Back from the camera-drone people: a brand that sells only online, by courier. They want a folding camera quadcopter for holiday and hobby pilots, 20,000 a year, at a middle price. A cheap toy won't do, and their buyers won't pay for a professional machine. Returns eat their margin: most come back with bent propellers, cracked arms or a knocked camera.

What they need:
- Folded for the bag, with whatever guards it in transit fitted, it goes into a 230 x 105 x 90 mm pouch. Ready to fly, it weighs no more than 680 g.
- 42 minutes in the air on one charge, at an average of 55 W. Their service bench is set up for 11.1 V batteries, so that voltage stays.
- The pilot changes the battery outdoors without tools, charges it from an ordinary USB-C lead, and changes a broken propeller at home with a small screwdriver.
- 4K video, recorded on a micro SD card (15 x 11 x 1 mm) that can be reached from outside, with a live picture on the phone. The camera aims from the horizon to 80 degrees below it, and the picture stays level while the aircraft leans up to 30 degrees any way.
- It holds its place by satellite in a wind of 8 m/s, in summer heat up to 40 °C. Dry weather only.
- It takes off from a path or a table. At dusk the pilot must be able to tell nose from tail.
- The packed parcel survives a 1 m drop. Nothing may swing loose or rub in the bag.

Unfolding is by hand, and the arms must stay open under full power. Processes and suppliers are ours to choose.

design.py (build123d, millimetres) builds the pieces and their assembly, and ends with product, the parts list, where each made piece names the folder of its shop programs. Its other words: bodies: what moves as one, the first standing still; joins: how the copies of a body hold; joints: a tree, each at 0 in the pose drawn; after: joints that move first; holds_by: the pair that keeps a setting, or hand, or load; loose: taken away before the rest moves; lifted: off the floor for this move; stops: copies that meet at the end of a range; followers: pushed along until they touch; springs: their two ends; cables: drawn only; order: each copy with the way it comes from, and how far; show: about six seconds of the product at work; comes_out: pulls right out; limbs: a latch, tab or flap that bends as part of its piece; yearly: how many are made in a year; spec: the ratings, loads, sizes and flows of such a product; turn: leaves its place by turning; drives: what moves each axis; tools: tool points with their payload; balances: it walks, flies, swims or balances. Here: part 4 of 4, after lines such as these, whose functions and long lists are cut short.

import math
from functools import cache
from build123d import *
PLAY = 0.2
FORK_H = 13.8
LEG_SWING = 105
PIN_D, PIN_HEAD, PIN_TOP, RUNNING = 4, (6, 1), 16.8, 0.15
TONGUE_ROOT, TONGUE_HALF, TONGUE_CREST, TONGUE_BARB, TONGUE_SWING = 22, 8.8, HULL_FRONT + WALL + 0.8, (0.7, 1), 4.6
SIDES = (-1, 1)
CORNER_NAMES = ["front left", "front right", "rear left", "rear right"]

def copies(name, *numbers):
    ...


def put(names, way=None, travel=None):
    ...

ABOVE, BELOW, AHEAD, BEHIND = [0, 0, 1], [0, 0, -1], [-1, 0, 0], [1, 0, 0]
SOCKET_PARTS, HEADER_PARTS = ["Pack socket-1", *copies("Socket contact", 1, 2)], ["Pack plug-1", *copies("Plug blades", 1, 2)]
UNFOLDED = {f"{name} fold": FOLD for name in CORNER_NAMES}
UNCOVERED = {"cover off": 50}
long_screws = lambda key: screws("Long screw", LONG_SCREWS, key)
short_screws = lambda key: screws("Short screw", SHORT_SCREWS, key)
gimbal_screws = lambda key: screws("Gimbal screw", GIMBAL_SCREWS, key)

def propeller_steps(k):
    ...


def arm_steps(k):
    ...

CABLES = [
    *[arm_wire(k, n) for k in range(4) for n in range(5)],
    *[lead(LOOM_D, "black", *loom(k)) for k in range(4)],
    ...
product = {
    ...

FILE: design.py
    # Rails: VBAT 11.1 V, 30 A peak, from the three cells through the pack board's 40 A fuse, protection and power switch and the blade connector to the speed board;
    #   from there through a 2 A fuse to the flight board, which makes 5 V, 3 A for video, fan and gimbal (2.2 A at most), and apart from it 5 V, 2 A for itself and the sensors (0.5 A);
    #   3.3 V from a regulator on each of the flight, speed and gimbal boards.
    # Rotor motors: one sensorless controller, bridge and shunt each on the speed board (limited to 7.4 A), three phase wires through the arm and its hinge gate.
    # Arm lights: two switched outputs of the speed board behind a 0.2 A resettable fuse, a two-core lead beside the phase wires.
    # Gimbal motors and their Hall sensors: two drivers on the gimbal board; the tilt motor's lead passes through the hollow roll motor.
    # Camera: a micro-coaxial lead through the tilt pivot and the roll motor to the video module, its gyroscope's to the gimbal board.
    #   The camera's plug, 2.6 x 1 across, is threaded end on; the other leads get their housings after threading.
    # GPS, flow sensor, laser, video module, gimbal board and speed board: one plugged lead each from the flight board. The compass shares the laser's bus, the fan the video module's 5 V.
    #   The gimbal board's lead has a seven-way JST SH plug at each end, wired pin to pin; the gimbal motors' plugs have six ways, the gyroscope's four.
    # Antennas: coaxial leads from the video module. Stop: the power key opens the pack's switch, and the flight board holds the motor controllers in reset.
    # Signal leads have several cores each, and are drawn as one cable without its plug
    "cables": CABLES,
    "order": [
        put("Middle frame-1"),
        put("GPS module-1", BELOW, 80), put(long_screws("gps"), BELOW, 80),
        *[{"put": [f"Antenna-{n}"], "path": [[0, -side * 5, 0], [0, 0, -70]]} for n, side in zip((1, 2), SIDES)],
        {"group": "speed controller", "steps": [put("Speed board-1"), put(HEADER_PARTS, ABOVE, 10)]},
        put("@speed controller", BELOW, 40), put("Flight board-1", BELOW, 30), put(short_screws("boards"), BELOW, 30),
        {"group": "camera", "steps": [put("Camera back-1"), put(["Gimbal motor stator-2", "Gimbal motor rotor-2"], AHEAD, 20), put(["Tilt bearing outer ring-1", "Tilt bearing inner ring-1"], AHEAD, 20),
                                      put("Camera module-1", AHEAD, 20), put("Camera front-1", AHEAD, 20), put(short_screws("camera"), BEHIND, 20)]},
        {"group": "gimbal", "steps": [put("Yoke-1"), put(["Gimbal motor stator-1", "Gimbal motor rotor-1"], BEHIND, 15), put(gimbal_screws("yoke"), AHEAD, 30), put("@camera", AHEAD, 30),
                                      put(gimbal_screws("tilt"), [0, -1, 0], 10), put("Tilt pivot-1", [0, 1, 0], 15), put("Tilt sleeve-1", [0, 1, 0], 15),
                                      put("Yoke cap-1", [0, -1, 0], 10), put("Yoke cap-2", [0, 1, 0], 10),
                                      put("Gimbal bracket-1", BEHIND, 40), put(gimbal_screws("bracket"), BEHIND, 10), put("Roll sleeve-1", BEHIND, 10), put(copies("Damper", 1, 2, 3, 4), ABOVE, 10)]},
        put("@gimbal", BELOW, 60),
        put("Nose window-1", ABOVE, 20), {"put": ["Laser module-1"], "path": [[1.5, 0, 0], [0, 0, 20]]}, put("Gimbal board-1", ABOVE, 20), put(long_screws("gimbal"), ABOVE, 20),
        *[{"group": f"{name} arm", "steps": arm_steps(k)} for k, name in enumerate(CORNER_NAMES)],
        {"group": "top cover", "steps": [put("Top cover-1"), put("Compass-1", BELOW, 25)]},
        put("@front left arm", ABOVE, 40), put("@front right arm", ABOVE, 40), put("@top cover", ABOVE, 40), put(long_screws("top"), BELOW, 55),
        *[{"put": [f"@rear {name} arm"], "path": [[0, 0, FORK_H - PIN_TOP - PLAY], [0, side * 40, 0]]} for name, side in zip(("left", "right"), SIDES)],
        {"group": "belly", "steps": [put("Belly shell-1"), put("Flow sensor-1", ABOVE, 20), put("Video module-1", ABOVE, 20), put(short_screws("video"), ABOVE, 20), put("Heat sink-1", ABOVE, 20), put("Fan-1", ABOVE, 20)]},
        put("@belly", BELOW, 30), put(long_screws("belly"), BELOW, 25),
        {"group": "pack lid", "steps": [put("Pack lid-1"), *[{"put": [f"Pack latch-{n}"], "path": [[0, -side * 4, 0], [0, 0, -35]]} for n, side in zip((1, 2), SIDES)], put("Power key-1", BELOW, 40),
                                        put("Light guide-1", BELOW, 40), {"put": ["Pack board-1"], "path": [[0, 1.2, 0], [0, 0, -40]]}, put(long_screws("pack"), BELOW, 40)]},
        {"group": "middle cell", "steps": [put("Cell-2"), put("Cell thermistor-1", [0, 1, 0], 10)]},
        {"group": "pack", "steps": [put("Pack tub-1"), put(SOCKET_PARTS, ABOVE, 40), put(short_screws("socket"), ABOVE, 40), put("Cell-1", ABOVE, 40), put("@middle cell", ABOVE, 40), put("Cell-3", ABOVE, 40),
                                    put("Cell shield-1", ABOVE, 10), put("@pack lid", ABOVE, 45)]},
        put("@pack", ABOVE, 60),
        *propeller_steps(0), *propeller_steps(1),
        {"group": "camera cover", "steps": [put("Camera cover-1"), put("Camera pad-1", BEHIND, 45)]},
        put("@camera cover", AHEAD, 50), put("Propeller keeper-1", ABOVE, 25),
    ],
    "show": [
        {"move": {"cover clip": TONGUE_SWING}, "seconds": 0.1},
        {"move": {"keeper off": 65, **UNCOVERED}, "seconds": 0.7},
        {"move": UNFOLDED, "seconds": 1.3},
        {"move": {"left leg fold.turn": LEG_SWING, "right leg fold.turn": LEG_SWING}, "seconds": 0.6},
        {"light": True, "seconds": 0.3},
        *[{"move": {**{f"{name} rotor": 720 * (k + 1) for name in CORNER_NAMES}, "gimbal roll": roll, "gimbal tilt": tilt}, "seconds": 1.1, "steady": True} for k, (roll, tilt) in enumerate(((-30, -30), (30, 90), (0, 0)))],
    ],
    # The body is 193 long; the stowed blades stand out beyond its tail.
    "spec": {"size": [None, 89, 76], "grams": 615, "volts": 11.1, "watts": 55, "run_hours": 0.7},
}
